Next for the range is a motorised leg trainer. It stands on the floor in front of a chair and turns the legs of people who can't pedal themselves, mostly children, plus some smaller adults. We sell through rehabilitation dealers, who demonstrate it, carry it into homes and service it with ordinary hand tools. Plan on 3,000 a year. One person has to carry it, so keep it under 10 kg. Its base should fit a 460 mm square, and the whole thing should be no wider than 520 mm.

The user's foot and lower leg must be held, with the ankle near a right angle and a little give. Allow for feet 90 mm wide and 70 mm high at the instep, and lower legs 90 mm wide and 80 mm deep. A leg may lean sideways with 50 N at the calf. Whatever holds the leg must come off without tools. Children need a foot circle of no more than 125 mm across, adults at least 150 mm. Speed goes up to 60 rpm, both ways, with two resting legs of 150 N each. Sessions last 10 minutes. Some users will have only one leg in it; that may run slowly, but for a full session. Someone will lean on a pedal one day, so 500 N on either one must not tip or damage it.

It runs indoors on 220 V, 50 or 60 Hz, with an earthed CEE 7/7 plug, and draws 75 W. IEC 60601-1 applies, including more than 25 mm for fingers between moving and fixed parts. The user sets speed, direction and time from the chair, and must be able to stop it even if the electronics hang or a lead is pulled out.

## Design

## What the legs ask of the drive

Two resting legs largely balance across the cranks, so the motor sees only their difference. I allow 4 N m running, which is 73 N of difference at a 55 mm crank or 47 N at 85 mm. One leg alone is the hard case: 150 N × 85 mm = 12.75 N m at the crank.

At 60 rpm, 4 N m is 25 W at the crank. A single leg at that speed would peak at 80 W, more than the whole machine may draw. One-leg work therefore has to be slow.

## Where the width goes

Each leg sits outside a stack that starts at the machine's middle:

- half the housing: 56 mm
- finger gap: 26 mm
- crank hub: 22 mm, ending at 104 mm
- a second finger gap, as hub and strap both move: 26.3 mm
- half a leg support with its strap: 58.7 mm

So the middle of each leg lies at 189 mm. A running clearance of 7.3 mm would bring it in to 170 mm, but could trap a finger. The feet stand at 195 mm, so a load at a pedal's middle stays inside them. At the pedal's outer end, 234 mm out, 500 N tips with 6.5 N m over the pads' edges, and the machine's weight holds with 20. This stack decides most of the layout.

| Choice | Taken | Alternative, and why it loses |
|---|---|---|
| Reduction | 60:1 worm, motor lying fore and aft | A motor across the machine (85 mm) with a planetary gearbox (about 55 mm) makes the housing some 145 mm wide. That takes the whole width from 504 to 537 mm, past the 520 allowed. |
| Base | 80 × 20 beam on two 50 mm cross tubes, 2.6 kg with the saddles | A plate of 410 × 448 mm, 3 mm thick, weighs 4.3 kg. |
| Stride | two pedal holes, at 55 and 85 mm | One hole at 70 mm gives a 140 mm circle: too big for children, too small for adults. |
| Ankle | an unbroken spring strip round the heel | A hinge needs plates and screw heads beside the ankle, in the room that fingers need to the crank hub. |

## Worm, motor and cranks

The motor is a bought 24 V, 60 W brushed type of 0.16 N m, 0.6 N m at peak. I assume the worm passes 55 percent running and 40 percent from rest:

- running: 0.16 × 60 × 0.55 = 5.3 N m, against 4
- from rest: 0.6 × 60 × 0.40 = 14.4 N m, against 12.75, or about 13.6 with the support's weight and the pedal's drag; that is too close on an assumed efficiency, so this start has to be tested

A case-hardened worm runs on a bought bronze wheel, 46 mm below the crank axis. At 14 N m its thrust is 14 / 0.0375 = 373 N. Two angular-contact bearings, face to face, take it. A threaded adjuster, turned with a hexagon key, takes up the end play.

The lead angle is 4.2°, which locks only above a friction of about 0.07. I don't count on that as a brake.

The crank shaft turns in two 6003 bearings. Each crank is drawn onto a square taper by an M8 bolt, sunk under a threaded ring. At 20 N m the bolt pulls with 20 / (0.2 × 0.008) = 12.5 kN. Turned back, its flange presses on the ring and pushes the crank off, which takes less. Even 12.5 kN would load the ring's M22 × 1 thread with only 12500 / (π × 21 × 4.5) = 42 MPa of shear. The spare pedal hole is plugged.

## 500 N on one pedal

The load hangs 189 mm off the middle, so the frame sees 94.5 N m of roll.

| Piece | Working | Value | Gives at about |
|---|---|---|---|
| Spindle, thread relief | 500 × 95 mm on 11 mm diameter | 364 MPa | 650 |
| Crank arm, twist | 500 × 100 mm on 19 × 9 | 131 MPa shear | 200 |
| Shaft at its bearing | 500 × 164 mm on 17 mm diameter | 170 MPa | 350 |
| Near crank bearing | 500 × 214 / 50 | 2.14 kN | 3.25 kN static |
| Post | roll and pitch, 119 N m on 32 × 3 tube | 66 MPa | 235 |
| Saddle nearer the load | 3 × 76.4 N m / (80 × 4²) | 179 MPa shear | 205 |
| Worm bearing, if the worm locks | 500 × 85 / 37.5 | 1.13 kN axial | 1.2 kN, as ordered |
| Wheel key in bronze, if the worm locks | 42.5 N m / 10 mm on 14 × 2.5 | 121 MPa | 150 |

The saddles join beam and cross tubes, and they are the weak link of the frame. With the pedal toward the user, the far tube holds only (47 + 46) N × 0.195 m = 18.1 N m of roll before a foot lifts, so the near saddle takes 76.4. S355 instead of S235 raises its limit from 136 to 205 MPa, but at 3 mm it would see 318. So the saddles are 4 mm thick, on M8 × 65 bolts. The post passes through the beam and is welded to both of its skins. If the worm locks, plain 608 bearings would give at 0.68 kN of thrust, so the worm runs in angular-contact ones of the same size. A key 14 mm long would press on the bronze with 213 MPa, so the wheel has a 24 mm hub and a key 20 mm long.

These sums put the load at the pedal's middle. At its outer end, 45 mm further out, the near saddle would see 3 × 98.9 N m / (80 × 4²) = 232 MPa and yield. It has to be 5 mm thick, which brings that to 148. The crank arm would see 190 of 200 MPa in twist alone, and has to be worked out with its bending.

## Free pedals and a leg that can't hold itself

Each pedal turns freely on two 6800 bearings, so the foot keeps its own angle. An empty support would flop over. A washer keyed to the spindle, pressed by a 90 N spring, rubs on the pedal: 90 × 0.3 × 11 mm = 0.3 N m.

The support is a 30 × 3 mm spring-steel strip under the sole, round the heel and up the calf. Bending the heel by 3° takes about 10 N m and 222 MPa. A screw hole in the bend raises that locally, and every turn may repeat it. A 50 N sideways lean, 140 mm above the sole strip, twists it with 7 N m: 78 MPa. The 22 × 2 mm hoop bends with 50 N × 79 mm: 269 MPa. Hardened spring steel gives at 1,000 or more.

Foam liners leave 100 mm between their walls. The straps overlap by 88 mm. Let out by 48 mm, they clear 82 mm over the sole and 93 mm at the calf. Two thumb screws per support hold strip and plate to the pedal. Five turns back on each, and the support slides off the end.

## Stopping when something fails

The handset's stop key is a normally closed contact in a loop that bypasses the controllers. The key, a broken loop core or a pulled cord all clear a latch. The latch drops both motor relays and shuts off the power transistor, whatever the controllers do. Released, the relays close the motor through a resistor, which brakes it. Only the start key sets the latch again.

## Cords and air

No cord crosses a moving joint. The mains cord is clamped in the right housing half and keeps its sheath as far as the tail. There each pole passes a fuse and the switch. Earth goes to a screw in the left cheek. Air enters through slots underneath and leaves beside the motor, away from live parts.

## What the main pieces are made of

| Pieces | Material | Process, and what it asks |
|---|---|---|
| Beam; saddles | S355 | sawn and milled tube; laser-cut, bent and rolled sheet |
| Post, cross tubes, sleeves | S235 tube | sawn; sleeves through the tubes take the bolt force |
| Cheeks, handset holder | S235 | laser-cut, holder bent; cheeks tapped after welding |
| Gear case, cover | A380 | die cast with 2° draft, then bored |
| Worm; adjuster and crank rings | 16MnCr5; 11SMnPb30 | turned; worm hardened and ground, adjuster's socket broached |
| Crank shaft; spindles | C45; 42CrMo4 | turned, flats milled |
| Cranks | C45 | forged with 6° draft, then machined |
| Housing halves; handset shells | ABS V0; ABS | injection moulded, split where the cords and the post pass |
| End caps; pedals | PP; PP-GF30 | injection moulded; bearing seats bored |
| Strips, hoops | spring steel | laser-cut and formed |
| Liners; straps | foam; fabric | moulded; cut and sewn |
| Keypad; face sheet | silicone; PET | moulded; die cut |

Motor, wheel, bearings, medical power supply, switch, fuse holders, sensor, display and fasteners are bought.

## Assembly and a dealer's bench

1. Weld and coat the frame, then bolt on the cross tubes.
2. Build the gear unit and motor on the bench; bolt it between the cheeks.
3. Wire the mains in the open right half, where it can be inspected; fit it, then join earth and 24 V from the left.
4. Close the left half; fit cranks, pedals and leg supports.

To reach the drive board, a dealer takes off the left crank and four screws. The crank's own bolt pushes it off; without the ring, this would need a claw puller.

## Verdicts

| Target | Verdict |
|---|---|
| Under 10 kg | To be weighed: rated 9.3 kg, my sum of the pieces, before the larger motor and the thicker saddles |
| Base in 460 mm square | Met: 448 × 411 |
| Width 520 mm | Met: 504 over the calf hoops |
| Foot and leg sizes | Met: 100 wide; 82 at the instep, 93 at the calf |
| 50 N sideways | Met by calculation in strip and hoop |
| Ankle near a right angle, a little give | Met in shape: 90°, 3° each way. The strip's fatigue life at its heel screw hole has to be worked out |
| Off without tools | Met |
| Speed, direction and time from the chair | To be tested: corded handset with six keys and a display |
| 220 V, 50 or 60 Hz, earthed plug | To be tested with the bought supply and plug |
| Foot circles | Met: 110 and 170 mm |
| 60 rpm, two legs | To be tested; rests on the assumed worm efficiency |
| One leg, full session | Inner hole: to be tested, estimated at up to 20 rpm. Outer hole: missed; about 95 N lasts a session, 150 N needs pauses. It takes a motor of 0.16 × 150 / 95 = 0.25 N m, whose room, weight and heat over a session have to be worked out |
| 10-minute sessions | To be tested for heat; the controller allows 15 |
| 500 N on a pedal | No tipping. Strength missed at the pedal's outer end: the near saddle sees 232 of 205 MPa, and needs 5 mm sheet; the crank arm's twist and bending together have to be worked out. Met by calculation at the pedal's middle: the saddle sees 179, and with a locked worm its bearing takes 1.13 of 1.2 kN and the wheel's key 121 of 150 MPa |
| 75 W | To be measured; the supply gives 65 W |
| Finger gap over 25 mm | To be measured: 25.8 nominal at the housing plugs, and 0.01 mm on a taper's face moves the crank by 0.3. Between crank hub and leg strap, which both move, 26.3 is free, and must be measured with a leg leaning inward. The 378 between the legs has to be tried with children |
| Stop with a fault; rest of IEC 60601-1 | To be tested |
| Ordinary hand tools | Missed at the crank rings, otherwise met: hexagon keys, spanners, screwdriver and circlip pliers. Each crank's bolt pushes it off, and a hexagon key turns the worm's adjuster. But changing a crank bolt means unscrewing its slotted ring with a fork, so the ring needs a drive for a common tool |
| 3,000 a year | Not costed |

One trade-off remains: to leave fingers their room, the legs sit 378 mm apart, which is wide for a child.

An empty support turned over by hand, or by the drag as the crank runs, can reach the floor, so a label says to take an unused one off before starting. That isn't enough: the machine must sense an empty support and refuse to start, and how to do so without a cord to the pedal has to be worked out. This sensing, the larger motor, the thicker saddles and the crank rings' new drive aren't in the model below yet, and all four hold up its release.

design.py (build123d, millimetres) builds the pieces and their assembly, and ends with product, the parts list, where each made piece names the folder of its shop programs. Its other words: bodies: what moves as one, the first standing still; joins: how the copies of a body hold; joints: a tree, each at 0 in the pose drawn; couples: gears, screws, belts and cables; cables: drawn only; order: each copy with the way it comes from, and how far; show: about six seconds of the product at work; limbs: a latch, tab or flap that bends as part of its piece; carries: the load of its use; yearly: how many are made in a year; spec: the ratings, loads, sizes and flows of such a product; drives: what moves each axis; tools: tool points with their payload; tolerances: datums, sizes and fits that matter, by piece. Part 1 of 4:

FILE: design.py
"""Motorized leg rehabilitation trainer with two ankle braces."""

import functools
import math
from bisect import bisect
from itertools import accumulate

from build123d import *


# Base
TUBE_D, TUBE_WALL, TUBE_L = 50, 1.2, 388
TUBE_X, TUBE_Z = 175, 45
BEAM_W, BEAM_H, BEAM_WALL, BEAM_R = 80, 20, 2.5, 4
SADDLE_T, SADDLE_FLAT, SADDLE_WRAP, SADDLE_FLANGE = 4, 16, 78, 16.2  # the flange that closes the beam
BEAM_TOP = TUBE_Z + TUBE_D / 2 + SADDLE_T
BEAM_MITRE = 22
SADDLE_BEND = 90 - BEAM_MITRE
BEAM_HALF = TUBE_X - SADDLE_FLAT - 2 * SADDLE_T * math.tan(math.radians(SADDLE_BEND / 2)) - BEAM_H / 2 * math.tan(math.radians(BEAM_MITRE))
BASE_BOLT_Y, BASE_BOLT_LEAN, BASE_BOLT_HOLE = 28, 45, 9
CRUSH_D, CRUSH_HOLE, CRUSH_L = 14, 14.1, 49  # sleeves welded through the tubes take the screws' force
POST_D, POST_WALL, POST_L, POST_LEAN, POST_X = 32, 3, 95, 25, -2
POST_HOLE, POST_STUB = 32.4, 4  # the post passes through the beam and is welded to both of its skins
POST_FOOT = (BEAM_H + POST_STUB) / math.cos(math.radians(POST_LEAN))
HOLDER_X, HOLDER_L, HOLDER_W, HOLDER_H, HOLDER_T, HOLDER_R = 76, 24, 58, 34, 3, 3
HOLDER_PAD, HOLDER_PAD_Z = (20, 14, 11), 14  # two sponge pads grip the handset's waist
LABEL_X, LABEL_L, LABEL_W, LABEL_T = 128, 24, 44, 0.3

# Feet
FOOT_Y, CAP_R, CAP_WALL, CAP_MOUTH, CAP_DRAFT, CAP_RIB = 195, 28.5, 3, 36, 1, 2
CAP_SOCKET, CAP_BRIDGE_Y, CAP_BRIDGE_T = TUBE_D + 0.3, -6, 3  # the bridge that carries the tube's end over the pad
CAP_BOSS_Y, CAP_BOSS_D, CAP_BOSS_TOP, CAP_SEAT = -13, 18.5, 32.5, 27.5
PAD_D, PAD_T, PAD_SPIGOT, PAD_SPIGOT_H, PAD_WALL = 55, 4, 53.4, 6, 14
CAP_SKIRT = TUBE_Z - PAD_T
PLUG_D, PLUG_T, PLUG_SUNK, PLUG_SKIRT, PLUG_WALL, WELL_D = 14, 1.5, 1.3, 3.4, 1.2, 10.2
PLUG_GRIP, PLUG_RING, PLUG_PLAY = 0.1, 0.7, 0.4  # skirt and its ring over the seat's diameter
TAPPING_PILOT, TAPPING_CLEAR = 3.3, 4.5

# Axes. The drive's own frame lies on the crank axis: x toward the user, y up, z toward the user's left.
CRANK_X, CRANK_Z = 57, 243
CRANK_ANGLE, CRANK_HIGH = 20, 110
PEDAL_HOLES = (55, 85)  # the pedals stand in the inner, child's hole
PEDAL_Y = 189  # the middle of each brace, far enough out to leave fingers 26 between its straps and the crank's hub
BRACE_TILT = {"left": 33, "right": 19}

# Worm gear, 60 to 1
MODULE, TEETH, WORM_PITCH_D, PRESSURE_ANGLE, BACKLASH = 1.25, 60, 17, 20, 0.15
WORM_LEAD, WORM_ANGLE = math.pi * MODULE, 90 - TEETH * CRANK_ANGLE
WHEEL_PITCH_D = MODULE * TEETH
WORM_Y = -(WHEEL_PITCH_D + WORM_PITCH_D) / 2
WORM_D, WORM_ROOT_D = WORM_PITCH_D + 2 * MODULE, WORM_PITCH_D - 2.5 * MODULE
WORM_HALF, WORM_NECK_D, WORM_SHOULDER, WORM_END, TANG_ROOT, TANG_END, TANG_T, TANG_PLAY = 14, 12, 21, 28, 30.5, 37, 3, 0.06
WHEEL_D, WHEEL_W, WHEEL_RIM_D, WHEEL_WEB, WHEEL_HUB_D, WHEEL_HUB_W = 78.5, 12, 67, 6, 34, 24
MAGNET_R, MAGNET_W, MAGNET_H = 30, 6, 3  # a ring of 60 poles, in the wheel's recess
KEY_W, KEY_L, KEY_SHAFT_DEPTH, KEY_HUB_DEPTH = 6, 20, 3.5, 2.8  # DIN 6885 A 6 x 6 x 20
SHAFT_SHOULDER, SHAFT_SEAT_D, SHAFT_TAP = 20, 20, 19
ADJUSTER_THREAD, ADJUSTER_PITCH, ADJUSTER_L, ADJUSTER_NOSE, ADJUSTER_RELIEF = 24, 1.5, 12.5, (21.6, 4.5), (16, 1.5)  # it takes up the worm's end play
ADJUSTER_SOCKET, ADJUSTER_PILOT = (10, 5), (10.2, 7)  # for a hexagon key: width and depth of the socket, and of the hole drilled for its broach

# Bearings: bore, outside, width, outside of the inner ring
CRANK_BEARING, WORM_BEARING, PEDAL_BEARING = (17, 35, 10, 22.8), (8, 22, 7, 12.5), (10, 19, 5, 12.9)
# Circlips: groove diameter, thickness, width opposite the gap, lug, gap
WHEEL_CLIP, PEDAL_CLIP, WORM_CLIP, CRANK_CLIP = (19, 1.2, 2.6, 4, 3.6), (9.6, 1, 1.8, 3.3, 2.4), (23, 1, 2.5, 4.2, 5.1), (37, 1.5, 3.4, 5.4, 8)
CLIP_PLAY, JOURNAL_GRIP, WORM_GRIP, SEAT_GRIP, SEAT_PLAY = 0.1, 0.01, 0.009, 0.012, 0.012  # journals k6 and k5, the fixed seat M7, sliding seats H7
SPINDLE_PLAY = 0.025  # the pedal's inner rings slide on and are bonded
WAVE_WASHER = (29, 34.6, 0.4, 1.7, 1)  # bore, outside, sheet, working height, turns

# Gear case and cover
CASE_R, CASE_HALF, CASE_WALL, CASE_DRAFT, ROOM_R = 45, 16, 3, 2, 41
SPIGOT_D, SPIGOT_H, SPIGOT_PLAY, SEAT_LEAD = 83, 3, 0.08, 0.5
HUB_R, HUB_END, HUB_HOLE = 22, 36, 29
TUNNEL_R, TUNNEL_END, TUNNEL_TAP, TUNNEL_CORE = 14.5, 41, 10, 12.5
SCALLOP_D, SCALLOP_W, SCALLOP_UP = 16, 8, 6  # two scallops take the feather edges off, where the tunnel breaks into the wheel's room
MOTOR_FACE, FLANGE_T, FLANGE_W, FLANGE_H, FLANGE_DRAFT, MOTOR_SCREW_Z = -43, 6, 58, 32, 1, 23
LUG_D, LUG_CIRCLE, LUG_ANGLES, COVER_LUG_T = 9.5, 48.5, (-10, 52, 122, 186), 4
MOUNT_D, MOUNT_HOLE, MOUNTS = 14, 6.6, ((-25, -68), (25, -68), (12, -87))
GUSSET_ANGLES, GUSSET_T, HANGER_T, HANGER_HALF = (0, 45, 90, 135, 180), 3, 5.5, 14
SENSOR_ANGLE, SENSOR_BOSS_D, SENSOR_SEAT, SENSOR_L = -45, 14, 25, 18
LEFT_CHEEK_T, RIGHT_CHEEK_T, CHEEK_R, MOUNT_WASHER = 5, 6, 4, (6.4, 17, 3)
CHEEK_OUTLINE = ((-35, -104), (46, -98), (46, -50), (-35, -50))
EARTH_AT, TOOTHED_T, TERMINAL_T = (24, -95.5), 0.5, 0.75
MOTOR_D, MOTOR_L, MOTOR_SPIGOT, ARMATURE_D, ARMATURE_END = 63, 85, 3, 43, 60

# Housing: corners of the side outline as x, y, radius
BODY_OUTLINE = ((92, -101, 8), (54, 86, 42), (-99, 19, 178), (-161, -96, 45), (-82, -113, 115))
CREST_OUTLINE = ((87, -97, 8), (50, 91, 40), (-105, 26, 182), (-171, -89, 49), (-84, -108, 115))
BODY_HALF, BODY_EDGE, CREST_HALF, CREST_EDGE, CREST_BLEND = 56, 5.5, 48, 4.5, 2
HOUSING_WALL, HOUSING_DRAFT, LIP_T, LIP_H, LIP_PLAY = 2.5, 2.5, 1.15, 2, 0.15
HOUSING_SCREWS = ((-69, 1), (-63, -95), (60, -81), (14, 60))
POST_JOINT, SCREW_TUBE_D, SCREW_BOSS_D = -31, 14.6, 8.4
COLLAR_D, COLLAR_DROP, COLLAR_PLAY = 38, 16, 0.4
SHAFT_HOLE, SOCKET_PLAY, SOCKET_WALL, SOCKET_END = 19, 0.2, 1.6, 29.5
RIB_ANGLES, RIB_T, RIB_H, RIB_END = (50, 110, 150, 192), 1.4, 4, 66
VENT_W, VENT_L, VENT_PITCH, BOTTOM_VENTS = 3, 24, 7, ((68, 4), (150, 4))  # air enters underneath: first slot from the tail corner, and count
SIDE_VENTS_AT, SIDE_VENT_L, SIDE_VENT_COUNT = (-88, -44), 36, 8  # it leaves beside the motor, away from all live parts
SWITCH_UP, FUSES_UP, GROMMET_IN = 77, (41, 57), 54  # from the tail corner
SWITCH_CUT, GROMMET_HOLE, SLEEVE_ANGLE = (19.4, 22), 7, 235
FUSE_PORT, SLEEVE_PORT = (12.2, 11.2), (10, 8.6)  # diameter, and the flats that stop turning
CORD_CLAMP_AT, CORD_CLAMP, CORD_CLAMP_SPAN, CORD_SQUEEZE = (-44, -87), (9, 26, 3.5), 17, 1
CORD_Y, CORD_Z, CORD_GUIDES, CORD_GUIDE_L = -90, -42, (-5, 28), 8  # the sheathed mains cord's way along the right half

# Electrics
SUPPLY_AT, SUPPLY_SIZE, SUPPLY_HOLES, SUPPLY_BOSS_H, SUPPLY_BOSS_D = (10, -54), (76.2, 50.8), (69.85, 44.45), 4.5, 7.4
SUPPLY_H, BARRIER_AT, BARRIER = 24, (11, -66), (82, 44, 0.5)  # the barrier lies between the supply and the right cheek
BOARD_T = 1.6
DRIVE_BOARD_AT, DRIVE_BOARD_HOLE, STANDOFF_H = (6, -63), 3.2, 10
DRIVE_BOARD_OUTLINE, DRIVE_BOARD_HOLES = ((84, 66), (0, 5)), ((70, 29), (-1.5, -6.5))  # size or pattern, and its middle
DRIVE_SOCKETS, SOCKET_PITCH, MOTOR_PITCH = {"supply": (-26, -18.5), "motor": (-29.5, 26.5), "sensor": (16, 23.5), "handset": (19, -23.5)}, 3.96, 5
INSERT_D, INSERT_L = 4, 4

# Cranks
FINGER_GAP = 26  # between crank and housing; IEC 60601-1 asks for more than 25
CRANK_FACE = BODY_HALF + FINGER_GAP
CRANK_T, CRANK_HUB_L, CRANK_HUB_D, CRANK_EYE_D, ARM_W, ARM_T, FORGE_DRAFT = 14, 22, 32, 25, 19, 9, 6
TAPER_END, TAPER_ANGLE, TAPER_L, TAPER_ENGAGED, TAPER_RUNOUT = 12.65, 2, 17, 14, 6  # JIS square taper of pedal cranks; the M8 bolt draws the hub on at 20 N m
CRANK_PILOT, CRANK_BOLT_SUNK = 13, 6.5  # the bolt's seat stands 1.5 over the shaft's end, so all of its force goes into the taper
CRANK_RING_THREAD, CRANK_RING_PITCH, CRANK_RING_BORE, CRANK_RING_H, CRANK_RING_TAP, CRANK_RING_SLOT = 22, 1, 14.6, 4.5, 5, (2.5, 1.5)  # turned back, the bolt presses on this ring and pushes its crank off
SHAFT_END = CRANK_FACE + TAPER_ENGAGED
PEDAL_THREAD, PEDAL_PITCH = 12.7, 1.27  # pedal thread 1/2 inch x 20, left-handed on the left side
SPINDLE_THREAD_L, SPINDLE_RELIEF, SPINDLE_COLLAR_D, SPINDLE_COLLAR_L, SPINDLE_FLATS, SPINDLE_SHOULDER_D = 13.5, (11, 2), 17, 36, 15, 12.5
DRAG_D, DRAG_T, DRAG_FLATS, DRAG_PLAY, DRAG_SPRING = 27, 2, 11, 0.2, (13, 17, 0.4, 4, 5)  # a sprung washer, keyed to the spindle, rubs on each pedal with 0.3 N m

# Pedals; y from the middle of the brace, the outer end toward -y
PEDAL_L, PEDAL_H, PEDAL_TREAD, PEDAL_OUT, PEDAL_IN = 60, 28, 38, 45, 51
PEDAL_SEATS = (45, -32)  # the shoulders behind the two bearings
PEDAL_BORE, PEDAL_HUB_D, PEDAL_WAIST_D, PEDAL_WEB = 15, 24.5, 19, 2.5
SLOT_W, SLOT_PITCH, SLOT_COUNT, SLOT_ZONES = 2, 4, 15, ((-42.2, -16.6), (-13.8, 13.8), (16.6, 48.2))
PEDAL_CAP_D, PEDAL_CAP_BORE, PEDAL_LAND, PEDAL_SEAT_GRIP = 22, 20, 2.5, 0.04
CAP_RING_D, CAP_RING, DIMPLE_X, DIMPLE = 13, (0.8, 0.3), -21, (3, 1.5)
CLAMP_H, CLAMP_DRAW = 24.5, 0.5  # the blocks are lower than the pedal, so the screws draw strip and plate onto it with 850 N
THUMB_HEAD, THUMB_L, THUMB_KNURL = (20, 4), 12, (40, 0.6)  # five turns back on both thumb screws free strip and plate from their channels
SPINDLE_SEATS = tuple(PEDAL_Y - y - CRANK_FACE - CRANK_T for y in PEDAL_SEATS)
SPINDLE_GROOVE = SPINDLE_SEATS[1] + PEDAL_BEARING[2]
SPINDLE_L = SPINDLE_GROOVE + 3

# Braces; x toward the heel and z up the calf, from the pedal axis
STRIP_W, STRIP_T, STRIP_TOE, STRIP_TOP, STRIP_END_R = 30, 3, -73, 205, 8
HEEL_R, HEEL_X = 45, 46
HEEL_Z = CLAMP_H / 2 + STRIP_T + HEEL_R
SOLE_SCREW_X, HEEL_SCREW_ANGLE, CALF_SCREWS_Z = -63, 13, (72, 187)
M3_CLEAR, M4_CLEAR, M3_SINK, M4_SINK, M5_SINK = 3.2, 4.5, 6.8, 9, 11.2
BLOCK_L, BLOCK_X, BLOCK_TAP, BLOCK_SINK, CLAMP_HOLE, PLATE_T, PLATE_L = 16, 38.2, 10.5, 6, 5.5, 3, 96
BLOCK_H = CLAMP_H - CLAMP_DRAW
LEG_ROOM = 100  # between the liners' walls, for the ball of the foot and the lower calf
LINER_T, LINER_R, LINER_FLARE, SEAM_ANGLE, SEAM_GAP = 6, 30, 1.5, 52, 0.3
LINER_HALF = LEG_ROOM / 2 + LINER_T
LINER_SPINE = 2 * (LINER_HALF - LINER_R)
HOOP_Z, HOOP_W, HOOP_T, HOOP_BACK, HOOP_GAP, HOOP_LEG, HOOP_SCREW_Y, HOOP_END_R = 155, 22, 2, STRIP_W, 5, 32, 7, 5
HOOP_R = LINER_HALF + HOOP_GAP - HOOP_BACK / 2  # the bends begin at the strip's edges, and centre the hoop on it
SLIT_R, SLIT_END, SLIT_START, SLIT_BEVEL = 2.6, 23, -30, (LEG_ROOM / 2, LINER_HALF + 1, 9.5)  # the bevel runs outward between two widths, and opens the slit to that radius
# Side outlines of the liners about the heel's centre, with the spine at z = -HEEL_R: x, z, corner radius
FOOT_TRIM = ((-158, -50, 0), (-156, -34, 5), (-136, -30, 4), (-133, 16, 13), (-43, 23, 4))
CALF_TRIM = ((-179, -50, 0), (-171, 43, 34), (-36, 29, 8))
TONGUE_L, TONGUE_HALF, LINER_END_R = 30, LINER_HALF + 3, 8
VENT_AT, VENT_D, VENT_IN = (-4, -30), 16, LINER_HALF - 20  # the vent passes through both side walls and stops short of the spine
SPINE_T = 12  # the liner is twice as thick along the strip, and unbroken toward the leg: 9 of foam lie over every plate
LINER_PLATE, POCKET_PLAY, POCKET_DRAFT = (10, 24, 3), 0.3, 15  # tapped plates are glued into the liner's back and screwed to the strip
STRAP_T, STRAP_CORNER, STRAP_LAP, STRAP_TAIL = 1.5, 8, LEG_ROOM - 12, LEG_ROOM + 6  # the lap is long enough to let the strap out over a high instep
FOOT_STRAP, CALF_STRAP = (-71, 50, 72, 0), (-60, 46, 83, -8)  # middle along the liner, width, height over the spine, place of its screw
KEEPER, STRAP_HOLE, STRAP_CLAMPED = (30, 16, 2), 4, 1  # a tapped steel plate clamps each strap to the strip
TAPE_W, LOOP_T, LOOP_DROP, HOOK_T, HOOK_L = 45, 1.2, 12, 0.8, STRAP_LAP + 8
ANKLE_FLEX = 3

# Handset; x from the cord's end, the parting at z = 0. Rows: x, y0, y1, z0, z1, fullness above and below, level of the parting
HANDSET_ROWS = [(0, -17, 17, -13, 10, (4, 3), 0), (18, -18, 18, -13, 10.5, (5, 3), 0), (38, -18, 18, -11.5, 10.5, (5, 3), 0), (70, -22, 22, -13, 10.5, (5, 3), 0),
                (94, -24, 24, -16, 10.5, (5, 3), 0), (104, -24, 24, -16, 10.5, (5, 3), 0), (112, -22, 22, -15, 10, (5, 3), 0), (118, -19, 19, -14.5, 9, (4, 3), 0),
                (132, -18, 18, -14, 8, (4, 3), 0)]
HANDSET_DOMES = (13, 12)
HANDSET_WALL, HANDSET_TOP, HANDSET_CORD_HOLE = 2, 9, 6
HANDSET_AT, HANDSET_TILT, HANDSET_YAW = (261, -37, 32.7), 9, -5
HANDSET_SCREWS, HANDSET_BOSS_D, HANDSET_PILOT, HANDSET_CLEAR, HANDSET_WELL = (25, 68, 114), 5, 1.7, 2.4, 4.8
KEYS, KEY_D, KEY_TOP, KEY_HOLE, KEY_SKIRT_D, MAT_T = ((38, -7.5), (38, 7.5), (48, 0), (58, -7.5), (58, 7.5), (104, 0)), 6.4, 10.4, 7, 9.6, 1
MAT_POSTS, MAT_POST_D, MAT_SQUEEZE = [(x, side * y) for x, y in ((48, 10), (69, 11), (105, 9)) for side in (-1, 1)], 2, 0.15
WINDOW_X, WINDOW, BEZEL_W, BEZEL_H = 86, (16, 26), 1.5, 0.6
FACE_T, FACE_KEY_HOLE, FACE_OUTLINE = 0.3, 7.4, ((12, -12, 2), (111, -21, 17), (111, 21, 17), (12, 12, 2), (21, 0, 6))
HANDSET_BOARD_OUTLINE = ((19, -12, 2), (96, -20, 20), (119, -14, 3), (119, 14, 3), (96, 20, 20), (19, 12, 2))
MAT_OUTLINE = ((30, -13, 2), (97, -20, 10), (110, -12, 2), (110, 12, 2), (97, 20, 10), (30, 13, 2))
GLASS, GLASS_Z, GLASS_PINS, GLASS_PITCH, GLASS_PIN_OUT, GLASS_PIN_D = (18, 30, 2.8), 3.6, 10, 2, 1.27, 0.9
LENS, GLASS_REST = (20, 30, 0.5), (16, 2)  # the glass lies on two ribs of the keypad, under a clear lens
KEY_WEB, KEY_STROKE, PILL, AIR_CHANNEL = 0.52, 0.8, (4, 0.5), (1, 0.3)  # the webs are as thin as the mould fills
STOP_RISE, STOP_COLLAR_D = 1.5, 11.4  # the lone key stands on a collar, over a normally closed switch
HANDSET_SOCKET = (45, 6)

# Cords and wires
COIL_D, COIL_PITCH, CORD_D, MAINS_D, CORE_D, WIRE_D, MOTOR_WIRE_D = 10, 4.6, 4, 6.4, 2.2, 1.8, 2.4
MAINS_SLEEVE_L, HANDSET_SLEEVE_L = 26, 15

LOW = (Align.CENTER, Align.CENTER, Align.MIN)
HIGH = (Align.CENTER, Align.CENTER, Align.MAX)


def tan(degrees):
    return math.tan(math.radians(degrees))


def polar(radius, degrees):
    return radius * math.cos(math.radians(degrees)), radius * math.sin(math.radians(degrees))


def grid(size, centre=(0, 0)):
    return [(centre[0] + i * size[0] / 2, centre[1] + j * size[1] / 2) for i in (-1, 1) for j in (-1, 1)]


def corner_arc(corners, k):
    """Centre of the arc at corner k, and the unit vectors from it to the arc's start, middle and end."""
    here = Vector(*corners[k][:2])
    back, on = ((Vector(*corners[i % len(corners)][:2]) - here).normalized() for i in (k - 1, k + 1))
    inward, half = (back + on).normalized(), math.acos(back.dot(on)) / 2
    centre = here + inward * (corners[k][2] / math.sin(half))
    return centre, [(back * math.cos(half) - inward).normalized(), -inward, (on * math.cos(half) - inward).normalized()]


def rounded(corners, inset=0):
    """A face through corners (x, y, radius); a convex one may be moved in by inset."""
    spots = []
    for k, corner in enumerate(corners):
        centre, ways = corner_arc(corners, k)
        spots.append([centre + way * (corner[2] - inset) for way in ways])
    edges = []
    for k, corner in enumerate(corners):
        edges += [Edge.make_three_point_arc(*spots[k])] if corner[2] else []
        edges.append(Edge.make_line(spots[k][2], spots[(k + 1) % len(spots)][0]))
    return Face(Wire(edges))


def folded(start, heading, runs, thickness):
    """The side view of a bent strip. One face begins at start, the metal lies to its left; runs are lengths and (angle, inside radius), left positive."""
    at, right, left = Vector(*start), [], []
    across = lambda angle: Vector(*polar(1, angle + 90))
    ends = [Edge.make_line(at, at + across(heading) * thickness)]
    for run in runs:
        if isinstance(run, tuple):
            angle, radius = run
            reach = radius + thickness if angle > 0 else -radius
            centre = at + across(heading) * reach
            for side, r in ((right, reach), (left, reach - thickness)):
                side.append(Edge.make_three_point_arc(*(centre - across(heading + angle * f) * r for f in (0, 0.5, 1))))
            heading += angle
            at = centre - across(heading) * reach
        else:
            to = at + Vector(*polar(run, heading))
            right.append(Edge.make_line(at, to))
            left.append(Edge.make_line(at + across(heading) * thickness, to + across(heading) * thickness))
            at = to
    ends.append(Edge.make_line(at, at + across(heading) * thickness))
    return Face(Wire(right + left + ends))


def turned(points, axis=Axis.Z):
    """A round solid from its half section: (radius, place along the axis)."""
    with BuildPart() as part:
        with BuildSketch(Plane.XZ if axis == Axis.Z else Plane.XY):
            Polygon(*[p[::-1] if axis == Axis.X else p for p in points], align=None)
        revolve(axis=axis)
    return part.part


def cone(diameter, z0, z1, draft):
    """A round boss or pin with that diameter at z0, which narrows by the draft toward z1."""
    return turned([(0, z0), (diameter / 2, z0), (diameter / 2 - abs(z1 - z0) * tan(draft), z1), (0, z1)])


def flatted(diameter, flats, z0, z1):
    """A round neck or hole with a flat on each side of x."""
    with BuildPart() as neck:
        with BuildSketch(Plane.XY.offset(z0)):
            Circle(diameter / 2)
            Rectangle(flats, diameter + 1, mode=Mode.INTERSECT)
        extrude(amount=z1 - z0)
    return neck.part


def flat_blank(length, width, thickness, corner, hole=0):
    with BuildPart() as blank:
        with BuildSketch():
            RectangleRounded(length, width, corner)
            if hole:
                Circle(hole / 2, mode=Mode.SUBTRACT)
        extrude(amount=thickness)
    return blank.part


def section(x, y0, y1, z0, z1, n, mid, slope, side):
    """One side of the outline across X at x. n: 2 an ellipse, 6 nearly square. It leans in from the parting by slope, the draft."""
    y, half, edges = (y0 + y1) / 2, (y1 - y0) / 2, []
    for high, power in zip((z1 - mid, z0 - mid), n):
        lean = min(slope * abs(high), 0.6 * half)
        turns = [k * math.pi / 400 for k in range(401)]
        rise = [abs(math.sin(t)) ** (2 / power) if 0 < k < 400 else 0 for k, t in enumerate(turns)]
        fine = [Vector(x, y + (half - lean * r) * math.copysign(abs(math.cos(t)) ** (2 / power), math.cos(t)), mid + high * r) for t, r in zip(turns, rise)]
        run = [0, *accumulate((b - a).length for a, b in zip(fine, fine[1:]))]
        spots = [(bisect(run, s := run[-1] * k / 12) - 1, s) for k in range(1, 12)]
        points = [fine[0], *(fine[i] + (fine[i + 1] - fine[i]) * ((s - run[i]) / (run[i + 1] - run[i])) for i, s in spots), fine[-1]]
        ways = [Vector(0, -lean, way * high).normalized() * (run[-1] / 12) for way in (1, -1)]
        edges.append(Edge.make_spline(points, ways, parameters=list(range(13)), scale=False))
    return Wire([edges[side < 0], Edge.make_line((x, y0, mid), (x, y1, mid))])


def dome(row, depth):
    """Rows that close an end over that depth."""
    x, y0, y1, z0, z1, n, mid = row
    return [(x + depth * (1 - math.sqrt(1 - f * f)), y0 * f, y1 * f, z0 * f, z1 * f, n, mid) for f in (0.12, 0.2, 0.3, 0.4, 0.5, 0.6, 0.7, 0.8, 0.87, 0.93, 0.97, 0.99, 1)]


def even(rows):
    """Rows at even steps, on curves that pass through the given ones and never overshoot them: a loft through uneven sections bulges."""
    flat = [(*r[:5], *r[5], r[6]) for r in rows]
    steps = [math.hypot(b[0] - a[0], max(abs(v - u) for u, v in zip(a[1:5], b[1:5]))) for a, b in zip(flat, flat[1:])]
    rates = [[(v - u) / h for u, v in zip(a, b)] for a, b, h in zip(flat, flat[1:], steps)]
    slopes = [rates[0], *([2 * p * q / (p + q) if p * q > 0 else 0 for p, q in zip(a, b)] for a, b in zip(rates, rates[1:])), rates[-1]]
    out, count = [], 36
    for i in range(count):
        s, k = i * sum(steps) / (count - 1), 0
        while k < len(steps) - 1 and s > steps[k]:
            s, k = s - steps[k], k + 1
        t, h = s / steps[k], steps[k]
        r = [(1 + 2 * t) * (1 - t) ** 2 * a + t * (1 - t) ** 2 * h * p + t * t * (3 - 2 * t) * b + t * t * (t - 1) * h * q for a, b, p, q in zip(flat[k], flat[k + 1], slopes[k], slopes[k + 1])]
        out.append((*r[:5], (r[5], r[6]), r[7]))
    return out


def handset_loft(side, wall=0, draft=1.5):
    """What lies above (side 1) or below (-1) the parting. With a wall: the room inside, which reaches 1 past the parting."""
    rows = HANDSET_ROWS
    neighbours = lambda rows: [(rows[max(k - 1, 0)], rows[min(k + 1, len(rows) - 1)]) for k in range(len(rows))]
    rows = [(r[0], *(r[i] + wall * math.hypot(1, (b[i] - a[i]) / (b[0] - a[0])) * (1 if i % 2 else -1) for i in range(1, 5)), *r[5:]) for r, (a, b) in zip(rows, neighbours(rows))]
    for way, depth in zip((1, -1), HANDSET_DOMES):
        first, *rest = rows[::way]
        rows = (dome((first[0] + way * wall, *first[1:]), way * (depth - wall)) + rest)[::way]
    rows = [(*r[:6], r[6] - side * bool(wall)) for r in even(rows)]
    steep = [min(math.hypot(1, (b[2] - a[2]) / (b[0] - a[0])), 4) for a, b in neighbours(rows)]
    return Solid.make_loft([section(*r, tan(draft) * s, side) for r, s in zip(rows, steep)])


# ---------------------------------------------------------------- base

def make_beam():
    with BuildPart() as beam:
        with BuildSketch(Plane.YZ):
            RectangleRounded(BEAM_W, BEAM_H, BEAM_R)
            RectangleRounded(BEAM_W - 2 * BEAM_WALL, BEAM_H - 2 * BEAM_WALL, BEAM_R - BEAM_WALL, mode=Mode.SUBTRACT)
        extrude(amount=TUBE_X, both=True)
        with BuildSketch(Plane.XZ):  # mitred ends that clear the cross tubes
            Polygon(*[(side * (BEAM_HALF + z * tan(BEAM_MITRE)), z) for side, z in ((-1, -BEAM_H), (1, -BEAM_H), (1, BEAM_H), (-1, BEAM_H))], align=None)
        extrude(amount=BEAM_W, both=True, mode=Mode.INTERSECT)
        with Locations(Location((POST_X, 0, BEAM_H / 2), (0, POST_LEAN, 0))):
            Cylinder(POST_HOLE / 2, POST_L, mode=Mode.SUBTRACT)
    return beam.part


SADDLE_RUNS = [SADDLE_FLANGE, (-SADDLE_BEND, SADDLE_T), SADDLE_FLAT, (-SADDLE_WRAP, TUBE_D / 2)]
SADDLE_START = Vector(-SADDLE_FLAT, TUBE_D / 2 - SADDLE_T) + polar(SADDLE_T, SADDLE_BEND + 90) - polar(SADDLE_FLANGE, SADDLE_BEND)
BASE_BOLTS = [Pos(0, y, 0) * Rot(0, BASE_BOLT_LEAN, 0) for y in (-BASE_BOLT_Y, BASE_BOLT_Y)]


def make_saddle():
    with BuildPart() as saddle:
        extrude(Plane.XZ * folded(SADDLE_START, SADDLE_BEND, SADDLE_RUNS, SADDLE_T), amount=BEAM_W / 2, both=True)
        with Locations(*BASE_BOLTS):
            Cylinder(BASE_BOLT_HOLE / 2, TUBE_D, align=LOW, mode=Mode.SUBTRACT)
    return saddle.part


def make_cross_tube():
    with BuildPart() as tube:
        with BuildSketch(Plane.XZ):
            Circle(TUBE_D / 2)
            Circle(TUBE_D / 2 - TUBE_WALL, mode=Mode.SUBTRACT)
        extrude(amount=TUBE_L / 2, both=True)
        with Locations(*BASE_BOLTS):
            Cylinder(CRUSH_HOLE / 2, 2 * TUBE_D, mode=Mode.SUBTRACT)
        with Locations(*[(0, side * (FOOT_Y + CAP_BOSS_Y), 0) for side in (-1, 1)]):
            Cylinder(TAPPING_PILOT / 2, TUBE_D, align=LOW, mode=Mode.SUBTRACT)
    return tube.part


def make_crush_sleeve():
    with BuildPart() as sleeve:
        Cylinder(CRUSH_D / 2, CRUSH_L, align=LOW)
        Hole(BASE_BOLT_HOLE / 2)
    return sleeve.part


def make_post():
    with BuildPart() as post:
        with BuildSketch(Plane.XY.offset(POST_L)):
            Circle(POST_D / 2)
            Circle(POST_D / 2 - POST_WALL, mode=Mode.SUBTRACT)
        extrude(amount=-POST_L - POST_FOOT - POST_D)
        split(bisect_by=Plane(Location((0, 0, -POST_FOOT), (0, -POST_LEAN, 0))), keep=Keep.TOP)
    return post.part


DRIVE_BOARD_POSTS = [(DRIVE_BOARD_AT[0] + x, DRIVE_BOARD_AT[1] + y) for x, y in grid(*DRIVE_BOARD_HOLES)]


def cheek(thickness, holes):
    with BuildPart() as plate:
        extrude(rounded([(*p, CHEEK_R) for p in CHEEK_OUTLINE]), amount=thickness)
        for diameter, places in holes:
            with Locations(*places):
                Hole(diameter / 2)
    return plate.part


def make_left_cheek():
    return cheek(LEFT_CHEEK_T, [(MOUNT_HOLE, MOUNTS), (3, DRIVE_BOARD_POSTS), (4, [EARTH_AT])])  # tapped M3 for the drive board and M4 for the earth wire


def make_right_cheek():
    return cheek(RIGHT_CHEEK_T, [(6, MOUNTS)])  # tapped M6 for the gear case


def make_supply_barrier():
    return flat_blank(*BARRIER, CHEEK_R)


HOLDER_LEG = HOLDER_H - 2 * HOLDER_T
HOLDER_RUNS = [HOLDER_LEG, (90, HOLDER_T), HOLDER_W - 4 * HOLDER_T, (90, HOLDER_T), HOLDER_LEG]


def make_handset_holder():
    with BuildPart() as holder:
        extrude(Plane.YZ * folded((-HOLDER_W / 2, HOLDER_H), -90, HOLDER_RUNS, HOLDER_T), amount=HOLDER_L / 2, both=True)
        fillet(holder.edges().filter_by(Axis.Y).group_by(Axis.Z)[-1], HOLDER_R)
    return holder.part


def make_holder_pad():
    return flat_blank(*HOLDER_PAD, 2)


def make_rating_label():
    with BuildPart() as label:
        with BuildSketch():
            RectangleRounded(LABEL_L, LABEL_W, 1)
        extrude(amount=LABEL_T)
    return label.part


def cap_section(radius):
    """Half of an end cap's section: a quarter circle on a skirt."""
    # The skirt flares by the draft, and doesn't draw in toward the floor
    shoulder = polar(radius, CAP_DRAFT)
    hem = (shoulder[0] + (CAP_SKIRT + shoulder[1]) * tan(CAP_DRAFT), -CAP_SKIRT)
    with BuildSketch() as half:
        with BuildLine():
            Polyline((0, radius), (0, -CAP_SKIRT), hem, shoulder)
            ThreePointArc(shoulder, polar(radius, 45), (0, radius))
        make_face()
    return Plane.XZ * half.face()


def end_cap_skin():
    half = cap_section(CAP_R)
    with BuildPart() as skin:
        revolve(half, Axis.Z, 180)
        extrude([half, half.mirror(Plane.YZ)], amount=CAP_MOUTH, dir=(0, -1, 0))
        with Locations((0, CAP_BOSS_Y)):
            add(cone(CAP_BOSS_D, CAP_BOSS_TOP, CAP_R - 6, -4))
        fillet(skin.faces().sort_by(Axis.Z)[-1].edges(), 0.8)
    return skin.part


def end_cap_room():
    """The hollow under the tube, which leaves the mouth wall, a rib and a bridge as cradles."""
    inside = CAP_R - CAP_WALL
    with BuildPart() as room:
        with BuildSketch(Plane.XY.offset(-CAP_SKIRT)):
            for y0, y1 in ((-inside, 1), (CAP_WALL - CAP_MOUTH, -inside - CAP_RIB)):
                with Locations((0, (y0 + y1) / 2)):
                    Rectangle(2 * inside + 1.2, y1 - y0 + 1)
        extrude(amount=CAP_SKIRT, taper=CAP_DRAFT)
        revolve(cap_section(inside), Axis.Z, 180)
        with BuildSketch(Plane.YZ):
            with Locations((CAP_BRIDGE_Y, PAD_SPIGOT_H + 0.5 - CAP_SKIRT)):
                Trapezoid(CAP_BRIDGE_T, CAP_SKIRT, 90 + CAP_DRAFT / 2, align=(Align.CENTER, Align.MIN))
        extrude(amount=CAP_R, both=True, mode=Mode.SUBTRACT)
    return room.part


def end_cap_socket():
    return turned([(0, 0), (CAP_SOCKET / 2, 0), (CAP_SOCKET / 2 + CAP_MOUTH * tan(CAP_DRAFT / 2), -CAP_MOUTH), (0, -CAP_MOUTH)], Axis.Y)


def plug_well(top, floor, draft):
    """The recess for a screw plug, and the well under it."""
    mouth = top - PLUG_SUNK
    return turned([(0, top + 1), (PLUG_D / 2 + PLUG_PLAY, top + 1), (PLUG_D / 2 + PLUG_PLAY, mouth), (WELL_D / 2, mouth), (WELL_D / 2, mouth - PLUG_SKIRT),
                   (WELL_D / 2 - (mouth - PLUG_SKIRT - floor) * tan(draft), floor), (0, floor)])


def make_end_cap():
    with BuildPart() as cap:
        add(end_cap_skin())
        add(end_cap_room(), mode=Mode.SUBTRACT)
        add(end_cap_socket(), mode=Mode.SUBTRACT)
        with Locations((0, CAP_BOSS_Y)):
            add(plug_well(CAP_BOSS_TOP, CAP_SEAT, 1), mode=Mode.SUBTRACT)
            Cylinder(TAPPING_CLEAR / 2, CAP_BOSS_TOP, align=LOW, mode=Mode.SUBTRACT)
    return cap.part


def make_floor_pad():
    top, outer = PAD_T + PAD_SPIGOT_H, PAD_SPIGOT / 2
    with BuildPart() as pad:
        add(turned([(0, 0), (PAD_D / 2 - 0.2, 0), (PAD_D / 2, PAD_T), (outer, PAD_T), (outer - 0.2, top - 1), (outer - 1, top), (outer - PAD_WALL, top),
                    (outer - PAD_WALL - 0.3, PAD_T), (0, PAD_T)]))
        fillet(pad.faces().sort_by(Axis.Z)[0].edges(), 1)
    return pad.part


def plug(head, seat, wall):
    """A soft cap whose head lies on z = 0 and whose skirt grips a seat with a ring."""
    outer, ring, skirt = (seat + PLUG_GRIP) / 2, (seat + PLUG_RING) / 2, PLUG_SKIRT
    with BuildPart() as cap:
        add(turned([(0, PLUG_T), (head / 2 - 0.1, PLUG_T), (head / 2, 0), (outer, 0), (outer, 2.2 - skirt), (ring, 1.8 - skirt), (ring, 1.4 - skirt),
                    (outer - 0.3, -skirt), (outer - wall, -skirt), (outer - wall - 0.05, 0.4), (0, 0.4)]))
        fillet(cap.faces().sort_by(Axis.Z)[-1].edges(), 0.4)
    return cap.part


def make_screw_plug():
    return plug(PLUG_D, WELL_D, PLUG_WALL)


# ---------------------------------------------------------------- housing

def wall_plane(corner, along):
    """A plane on the outside of the housing at the parting, so far from the tail corner toward that corner: x along the wall, z outward."""
    tail = Vector(*BODY_OUTLINE[0][:2])
    way = (Vector(*BODY_OUTLINE[corner][:2]) - tail).normalized()
    return Plane(tail + way * along, x_dir=way, z_dir=Vector(way.Y, -way.X) * corner)


TAIL, BOTTOM = 1, -1
SWITCH_SEAT, FUSE_SEATS, GROMMET_SEAT = wall_plane(TAIL, SWITCH_UP), [wall_plane(TAIL, up) for up in FUSES_UP], wall_plane(BOTTOM, GROMMET_IN)
SLEEVE_WAY = Vector(*polar(1, SLEEVE_ANGLE))
SLEEVE_SEAT = Plane(corner_arc(BODY_OUTLINE, 3)[0] + SLEEVE_WAY * BODY_OUTLINE[3][2], x_dir=(-SLEEVE_WAY.Y, SLEEVE_WAY.X, 0), z_dir=SLEEVE_WAY)
POST_AXIS = Plane((POST_X - CRANK_X, BEAM_TOP - CRANK_Z, 0), x_dir=(0, 0, 1), z_dir=(*polar(1, 90 - POST_LEAN), 0))
SUPPLY_POSTS = grid(SUPPLY_HOLES, SUPPLY_AT)
INNER_FACE = BODY_HALF - HOUSING_WALL
CORD_CLAMP_POSTS = [(CORD_CLAMP_AT[0], CORD_CLAMP_AT[1] + side * CORD_CLAMP_SPAN / 2) for side in (-1, 1)]
CORD_CLAMP_Z = CORD_Z + (MAINS_D - CORD_SQUEEZE) / 2


@functools.cache
def housing_body(inset):
    """Half of the housing as a solid: the flat-sided body and the crest that stands proud round nose and top."""
    with BuildPart() as half:
        for outline, height, edge in ((BODY_OUTLINE, BODY_HALF, BODY_EDGE), (CREST_OUTLINE, CREST_HALF, CREST_EDGE)):
            with BuildPart():
                slab = extrude(rounded(outline, inset), amount=height - inset, taper=HOUSING_DRAFT)
                fillet(slab.faces().sort_by(Axis.Z)[-1].edges(), edge - inset)
        if not inset:
            fillet(half.edges(Select.NEW), CREST_BLEND)
    return half.part


@functools.cache
def housing_skin():
    with BuildPart() as collar:
        extrude(rounded(BODY_OUTLINE, -COLLAR_DROP), amount=COLLAR_D, taper=HOUSING_DRAFT)
        with Locations(POST_AXIS):
            Cylinder(COLLAR_D / 2, POST_L, align=LOW, mode=Mode.INTERSECT)
    with BuildPart() as skin:
        add(housing_body(0))
        add(collar.part)
    return skin.part


def housing_rim(outer, inner):
    """The band of the parting face between two insets."""
    with BuildSketch() as rim:
        add([rounded(BODY_OUTLINE, outer), rounded(CREST_OUTLINE, outer)])
        add([rounded(BODY_OUTLINE, inner), rounded(CREST_OUTLINE, inner)], mode=Mode.SUBTRACT)
    return rim.sketch


KEYED_PORTS = [(SLEEVE_SEAT, SLEEVE_PORT), *((seat, FUSE_PORT) for seat in FUSE_SEATS)]


def housing_lip():
    """The left half's lip, which stops short of the openings."""
    gaps = [(SWITCH_SEAT, SWITCH_CUT[0]), (GROMMET_SEAT, GROMMET_HOLE), *((seat, port[0]) for seat, port in KEYED_PORTS),
            *((wall_plane(BOTTOM, first + (count - 1) * VENT_PITCH / 2), count * VENT_PITCH) for first, count in BOTTOM_VENTS)]
    with BuildPart() as lip:
        extrude(housing_rim(HOUSING_WALL - LIP_T, HOUSING_WALL), amount=LIP_H, dir=(0, 0, -1))
        for seat, width in gaps:
            with Locations(seat):
                Box(width + 5, width + 5, 4 * HOUSING_WALL, mode=Mode.SUBTRACT)
        with Locations(POST_AXIS):
            Box(COLLAR_D + 2, COLLAR_D + 2, POST_L, align=LOW, mode=Mode.SUBTRACT)
    return lip.part


@functools.cache
def housing_ports():
    """The openings in the parting: post, cords, switch, fuses and vents."""
    with BuildPart() as ports:
        with Locations(POST_AXIS):
            Cylinder((POST_D + COLLAR_PLAY) / 2, POST_L, align=LOW)
        with Locations(GROMMET_SEAT):
            Cylinder(GROMMET_HOLE / 2, 4 * HOUSING_WALL)
        for seat, port in KEYED_PORTS:
            with Locations(seat):
                add(flatted(*port, -2 * HOUSING_WALL, 2 * HOUSING_WALL))
        slots = [(wall_plane(BOTTOM, first + k * VENT_PITCH), (VENT_W, VENT_L)) for first, count in BOTTOM_VENTS for k in range(count)]
        for seat, (width, length) in [(SWITCH_SEAT, SWITCH_CUT), *slots]:
            lean = length / 2 * tan(1)
            with BuildSketch(seat):
                Polygon(*[(side * (width / 2 + flare), side * y * length / 2) for side in (1, -1) for y, flare in ((-1, 0), (0, lean), (1, 0))], align=None)
            extrude(amount=2 * HOUSING_WALL, both=True)
    return ports.part


@functools.cache
def housing_half():
    """What both halves share: shell, collar, the socket round the gear case's hub, and ribs."""
    socket = 2 * (HUB_R - (SOCKET_END - CASE_HALF) * tan(CASE_DRAFT) + SOCKET_PLAY)
    with BuildPart() as half:
        add(housing_skin())
        add(housing_body(HOUSING_WALL), mode=Mode.SUBTRACT)
        with BuildSketch(Plane.XY.offset(INNER_FACE + 0.5)):  # ribs
            for angle in RIB_ANGLES:
                with Locations(polar(RIB_END / 2, angle)):
                    Rectangle(RIB_END - 12, RIB_T, rotation=angle)
        extrude(amount=-RIB_H - 0.5, taper=1)
        add(cone(socket + 2 * SOCKET_WALL, SOCKET_END, INNER_FACE + 0.5, -0.6))
        add(cone(socket, SOCKET_END, INNER_FACE, 0.6), mode=Mode.SUBTRACT)
        Cylinder(SHAFT_HOLE / 2, BODY_HALF + 1, align=LOW, mode=Mode.SUBTRACT)
    return half.part


def housing_well():
    return plug_well(BODY_HALF, POST_JOINT + HOUSING_WALL, 0.6)


def make_left_housing():
    with BuildPart() as housing:
        add(housing_half())
        add(housing_lip())
        with Locations(*HOUSING_SCREWS):
            add(cone(SCREW_TUBE_D, INNER_FACE + 0.5, POST_JOINT, 0.6))
            add(housing_well(), mode=Mode.SUBTRACT)
            Hole(TAPPING_CLEAR / 2, BODY_HALF)
        add(housing_ports(), mode=Mode.SUBTRACT)
    return housing.part


def make_right_housing():
    with BuildPart() as housing:
        mirror(housing_half(), about=Plane.XY)
        extrude(housing_rim(HOUSING_WALL - LIP_T - LIP_PLAY, HOUSING_WALL + 0.5), amount=LIP_H + LIP_PLAY, dir=(0, 0, -1), mode=Mode.SUBTRACT)
        for places, size, top in (([CORD_CLAMP_AT], (RIB_T, CORD_CLAMP_SPAN - SCREW_BOSS_D / 2), CORD_CLAMP_Z - MAINS_D + CORD_SQUEEZE),  # the clamp's saddle and the cord's guides
                                  ([(x, CORD_Y + side * (MAINS_D + RIB_T + 0.4) / 2) for x in CORD_GUIDES for side in (-1, 1)], (CORD_GUIDE_L, RIB_T), CORD_Z + MAINS_D / 2)):
            with BuildSketch(Plane.XY.offset(-INNER_FACE - 0.5)):
                with Locations(*places):
                    Rectangle(*size)
            extrude(amount=top + INNER_FACE + 0.5, taper=0.6)
        for places, boss, pilot, draft, top in ((HOUSING_SCREWS, SCREW_BOSS_D, TAPPING_PILOT, 0.5, POST_JOINT), (CORD_CLAMP_POSTS, SCREW_BOSS_D, TAPPING_PILOT, 0.5, CORD_CLAMP_Z),
                                                (SUPPLY_POSTS, SUPPLY_BOSS_D, INSERT_D, 0, SUPPLY_BOSS_H - INNER_FACE)):
            with Locations(*places):
                add(cone(boss, top, -INNER_FACE - 0.5, -0.6))
                add(cone(pilot, top, -INNER_FACE - 0.6, draft), mode=Mode.SUBTRACT)
        with BuildSketch(Plane.XY.offset(-BODY_HALF)):
            with Locations(SIDE_VENTS_AT):
                with GridLocations(0, VENT_PITCH, 1, SIDE_VENT_COUNT):
                    SlotOverall(SIDE_VENT_L, VENT_W)
        extrude(amount=HOUSING_WALL, mode=Mode.SUBTRACT)
        add(housing_ports(), mode=Mode.SUBTRACT)
    return housing.part


# ---------------------------------------------------------------- worm gear

LUGS = [polar(LUG_CIRCLE, angle) for angle in LUG_ANGLES]
# The case holds its crank bearing between floor and circlip; the cover's floats on a wave washer.
CASE_SEAT = (CRANK_BEARING[1] - SEAT_GRIP, SHAFT_SHOULDER + CRANK_BEARING[2])  # diameter, floor
COVER_SEAT = (CRANK_BEARING[1] + SEAT_PLAY, CASE_SEAT[1] + WAVE_WASHER[3])
CRANK_GROOVE = (CLIP_PLAY - SHAFT_SHOULDER, CRANK_CLIP[1] + 2 * CLIP_PLAY - SHAFT_SHOULDER)
ROOM_FLOOR, TUNNEL_D = CASE_HALF - CASE_WALL, WORM_BEARING[1] + SEAT_PLAY
WORM_GROOVE = (-WORM_END - WORM_CLIP[1], CLIP_PLAY - WORM_END)
MOTOR_SCREW_SEAT = MOTOR_FACE + FLANGE_T - (MOTOR_SCREW_Z - 4.25) * tan(FLANGE_DRAFT)
SENSOR_AT = polar(MAGNET_R, SENSOR_ANGLE)


def lugs(width, z0, z1):
    """The four ears for the cover's screws."""
    with BuildPart() as ears:
        with BuildSketch(Plane.XY.offset(z0)):
            for angle in LUG_ANGLES:
                with Locations(polar(LUG_CIRCLE - 3, angle)):
                    SlotCenterToCenter(6, width, rotation=angle)
        extrude(amount=z1 - z0, taper=CASE_DRAFT)
    return ears.part

def bearing_hub(root):
    """The hub round a crank bearing with its gussets, standing on a wall at z = root."""
    with BuildPart() as hub:
        add(cone(2 * HUB_R, CASE_HALF, HUB_END, CASE_DRAFT))
        fillet(hub.faces().sort_by(Axis.Z)[-1].edges(), 1.5)
        with BuildPart(mode=Mode.PRIVATE) as gussets:
            with BuildSketch(Plane.XY.offset(root - 0.5)):
                for angle in GUSSET_ANGLES:
                    with Locations(polar(MAGNET_R, angle)):
                        Rectangle(HUB_R, GUSSET_T, rotation=angle)
            extrude(amount=SOCKET_END - root, taper=CASE_DRAFT)
            add(turned([(0, root - 1), (ROOM_R - 1, root - 1), (HUB_R - 1, SOCKET_END - 1), (0, SOCKET_END - 1)]), mode=Mode.INTERSECT)
        add(gussets.part)
    return hub.part


def gear_case_skin(stock=0):
    """The outside of the die casting, with stock on the faces that are milled."""
    with BuildPart() as flange:
        with BuildSketch():
            with Locations((MOTOR_FACE + FLANGE_T / 2 - 1.5 * stock - 0.5 * (not stock), WORM_Y)):
                Rectangle(FLANGE_T + 3 * stock + (not stock), 2 * FLANGE_H)
        extrude(amount=FLANGE_W / 2 + 1, both=True, taper=FLANGE_DRAFT)
        with BuildSketch(Plane.YZ.offset(MOTOR_FACE - 4 * stock)):
            with Locations((WORM_Y, 0)):
                Ellipse(FLANGE_H / 2, FLANGE_W / 2)
        extrude(amount=2 * FLANGE_T, mode=Mode.INTERSECT)
    with BuildPart() as skin:
        add(cone(2 * CASE_R, 0, -CASE_HALF, CASE_DRAFT))
        fillet(skin.faces().sort_by(Axis.Z)[0].edges(), 3)
        add(cone(2 * CASE_R, 0, CASE_HALF + stock, CASE_DRAFT))
        mirror(bearing_hub(CASE_HALF), about=Plane.XY)
        add(lugs(LUG_D + 1, 0, CASE_HALF + stock))
        with Locations((0, WORM_Y)):
            add(turned([(0, MOTOR_FACE + 1), (TUNNEL_R, MOTOR_FACE + 1), (TUNNEL_R, TUNNEL_END + stock), (0, TUNNEL_END + 3 * stock)], Axis.X))
        add(flange.part)
        hangers = [(x, WORM_Y - TUNNEL_R / 2) for x, _ in MOUNTS[:2]]
        chain = [hangers[0], MOUNTS[0], MOUNTS[2], MOUNTS[1], hangers[1]]
        for a, b in zip(chain, chain[1:]):
            with BuildSketch():
                with Locations((Vector(*a) + Vector(*b)) / 2):
                    Rectangle(math.dist(a, b), HANGER_T, rotation=math.degrees(math.atan2(b[1] - a[1], b[0] - a[0])))
            extrude(amount=HANGER_HALF, both=True, taper=CASE_DRAFT)
        with BuildSketch():
            Polygon(*chain, align=None)
        extrude(amount=CASE_WALL / 2, both=True)
        with Locations(*MOUNTS):
            add([cone(MOUNT_D, 0, end, CASE_DRAFT) for end in (-CASE_HALF, CASE_HALF + stock)])
    return skin.part


def wheel_room():
    with BuildPart() as room:
        add(cone(2 * ROOM_R, CASE_HALF + 1, -ROOM_FLOOR, CASE_DRAFT))
        fillet(room.faces().sort_by(Axis.Z)[0].edges(), 1.5)
    return room.part


def mount_pins(end):
    """The cored holes for the three mounting screws, from the parting to that end."""
    with BuildPart() as pins:
        with Locations(*MOUNTS):
            add(cone(MOUNT_HOLE, 0, end, -CASE_DRAFT))
    return pins.part


def make_gear_case():
    bore, seat, floor, lead = TUNNEL_D / 2, CASE_SEAT[0] / 2, CASE_SEAT[1], SEAT_LEAD
    with BuildPart() as case:
        add(gear_case_skin())
        add([wheel_room(), mount_pins(CASE_HALF), mount_pins(-CASE_HALF)], mode=Mode.SUBTRACT)
        with Locations((0, 0, CASE_HALF)):
            Cylinder(SPIGOT_D / 2, SPIGOT_H + 0.5, align=HIGH, mode=Mode.SUBTRACT)
        add(turned([(0, -ROOM_FLOOR), (seat + lead, -ROOM_FLOOR), (seat, -ROOM_FLOOR - lead), (seat, -floor), (HUB_HOLE / 2, -floor),
                    (HUB_HOLE / 2, -HUB_END), (0, -HUB_END)]), mode=Mode.SUBTRACT)
        add(cone(CRANK_CLIP[0], *CRANK_GROOVE, 0), mode=Mode.SUBTRACT)
        with Locations(*LUGS):
            Cylinder(2, CASE_HALF, align=LOW, mode=Mode.SUBTRACT)  # M4
        with Locations((0, WORM_Y)):
            groove, tapped, core = WORM_CLIP[0] / 2, ADJUSTER_THREAD / 2, (ADJUSTER_THREAD - ADJUSTER_PITCH) / 2
            add(turned([(0, MOTOR_FACE), (bore + lead, MOTOR_FACE), (bore, MOTOR_FACE + lead), (bore, WORM_GROOVE[0]), (groove, WORM_GROOVE[0]), (groove, WORM_GROOVE[1]),
                        (bore, WORM_GROOVE[1]), (bore, TUNNEL_END - TUNNEL_CORE), (core, TUNNEL_END - TUNNEL_CORE), (core, TUNNEL_END - TUNNEL_TAP),
                        (tapped, TUNNEL_END - TUNNEL_TAP), (tapped, TUNNEL_END), (0, TUNNEL_END)], Axis.X), mode=Mode.SUBTRACT)  # M24 x 1.5
        with Locations(*[Location((end * WORM_SHOULDER, WORM_Y + SCALLOP_UP, 0), (0, end * 90, 0)) for end in (-1, 1)]):
            Cylinder(SCALLOP_D / 2, SCALLOP_W, align=HIGH, mode=Mode.SUBTRACT)
        with Locations(*[Location((MOTOR_FACE, WORM_Y, side * MOTOR_SCREW_Z), (0, 90, 0)) for side in (-1, 1)]):
            Cylinder(CLAMP_HOLE / 2, FLANGE_T, align=LOW, mode=Mode.SUBTRACT)
    return case.part


COVER_TOP, COVER_R = CASE_HALF + CASE_WALL, CASE_R - 0.5


def gear_cover_skin(stock=0):
    """The cover's plate, lugs, hub and sensor boss, above the joint face."""
    with BuildPart() as skin:
        add(cone(2 * COVER_R, CASE_HALF - stock, COVER_TOP, CASE_DRAFT))
        add(lugs(LUG_D, CASE_HALF - stock, CASE_HALF + COVER_LUG_T))
        add(bearing_hub(COVER_TOP))
        with Locations(SENSOR_AT):
            add(cone(SENSOR_BOSS_D, CASE_HALF, SENSOR_SEAT, CASE_DRAFT))
    return skin.part


def cover_spigot(stock=0):
    outer, inner, end = (SPIGOT_D - SPIGOT_PLAY) / 2 + stock, SPIGOT_D / 2 - CASE_WALL, CASE_HALF - SPIGOT_H
    lead = [(outer + stock / 3, CASE_HALF), (outer, end)] if stock else [(outer, CASE_HALF), (outer, end + SEAT_LEAD), (outer - SEAT_LEAD, end)]
    return turned([(inner - 0.3, CASE_HALF), *lead, (inner, end)])


def make_gear_cover():
    seat, floor, lead = COVER_SEAT[0] / 2, COVER_SEAT[1], SEAT_LEAD
    with BuildPart() as cover:
        add([gear_cover_skin(), cover_spigot()])
        add(turned([(0, CASE_HALF), (seat + lead, CASE_HALF), (seat, CASE_HALF + lead), (seat, floor), (HUB_HOLE / 2, floor),
                    (HUB_HOLE / 2, HUB_END), (0, HUB_END)]), mode=Mode.SUBTRACT)
        with Locations(*LUGS):
            Cylinder(M4_CLEAR / 2, HUB_END, align=LOW, mode=Mode.SUBTRACT)
        with Locations(SENSOR_AT):
            Cylinder(4, HUB_END, align=LOW, mode=Mode.SUBTRACT)  # M8 x 1
    return cover.part


WORM_GAP_ROOT = WORM_LEAD / 2 - 2.5 * MODULE * tan(PRESSURE_ANGLE)


def make_worm():
    """Single start, right-handed; the tang points to -z, and a groove's middle crosses +x at z = 0."""
    journal, neck, top = (WORM_BEARING[0] + WORM_GRIP) / 2, WORM_NECK_D / 2, WORM_D / 2
    cone_l = top - neck
    turns = math.ceil(WORM_HALF / WORM_LEAD) + 1
    with BuildPart(mode=Mode.PRIVATE) as groove:
        with BuildLine():
            path = Helix(WORM_LEAD, WORM_LEAD, WORM_PITCH_D / 2)
        with BuildSketch(Plane.XZ):
            mouth = WORM_GAP_ROOT / 2 + (top + 0.2 - WORM_ROOT_D / 2) * tan(PRESSURE_ANGLE)
            Polygon((WORM_ROOT_D / 2, -WORM_GAP_ROOT / 2), (top + 0.2, -mouth), (top + 0.2, mouth), (WORM_ROOT_D / 2, WORM_GAP_ROOT / 2), align=None)
        sweep(path=path, is_frenet=True)
    with BuildPart() as worm:
        add(turned([(0, -TANG_END), (journal - 0.5, -TANG_END), (journal, 0.5 - TANG_END), (journal, -WORM_SHOULDER), (neck, -WORM_SHOULDER), (neck, -WORM_HALF - 1),
                    (top, cone_l - WORM_HALF - 1), (top, WORM_HALF + 1 - cone_l), (neck, WORM_HALF + 1), (neck, WORM_SHOULDER), (journal, WORM_SHOULDER),
                    (journal, WORM_END - 0.5), (journal - 0.5, WORM_END), (0, WORM_END)]))
        for k in range(-turns, turns):
            with Locations((0, 0, k * WORM_LEAD)):
                add(groove.part, mode=Mode.SUBTRACT)
        with Locations(*[(0, side * (TANG_T / 2 + journal), -TANG_ROOT) for side in (-1, 1)]):
            Box(WORM_D, 2 * journal, TANG_END, align=HIGH, mode=Mode.SUBTRACT)
    return worm.part


def make_worm_adjuster():
    top, nose, relief = ADJUSTER_THREAD / 2, ADJUSTER_NOSE[0] / 2, ADJUSTER_RELIEF[0] / 2
    with BuildPart() as adjuster:
        add(turned([(0, ADJUSTER_RELIEF[1]), (relief, ADJUSTER_RELIEF[1]), (relief, 0), (nose - 0.3, 0), (nose, 0.3), (nose, ADJUSTER_NOSE[1] - top + nose), (top, ADJUSTER_NOSE[1]),
                    (top, ADJUSTER_L), (0, ADJUSTER_L)]))  # M24 x 1.5
        with BuildSketch(Plane.XY.offset(ADJUSTER_L)):
            RegularPolygon(ADJUSTER_SOCKET[0] / 2, 6, major_radius=False)
        extrude(amount=-ADJUSTER_SOCKET[1], mode=Mode.SUBTRACT)
        with Locations((0, 0, ADJUSTER_L)):
            Cylinder(ADJUSTER_PILOT[0] / 2, ADJUSTER_PILOT[1], align=HIGH, mode=Mode.SUBTRACT)
    return adjuster.part
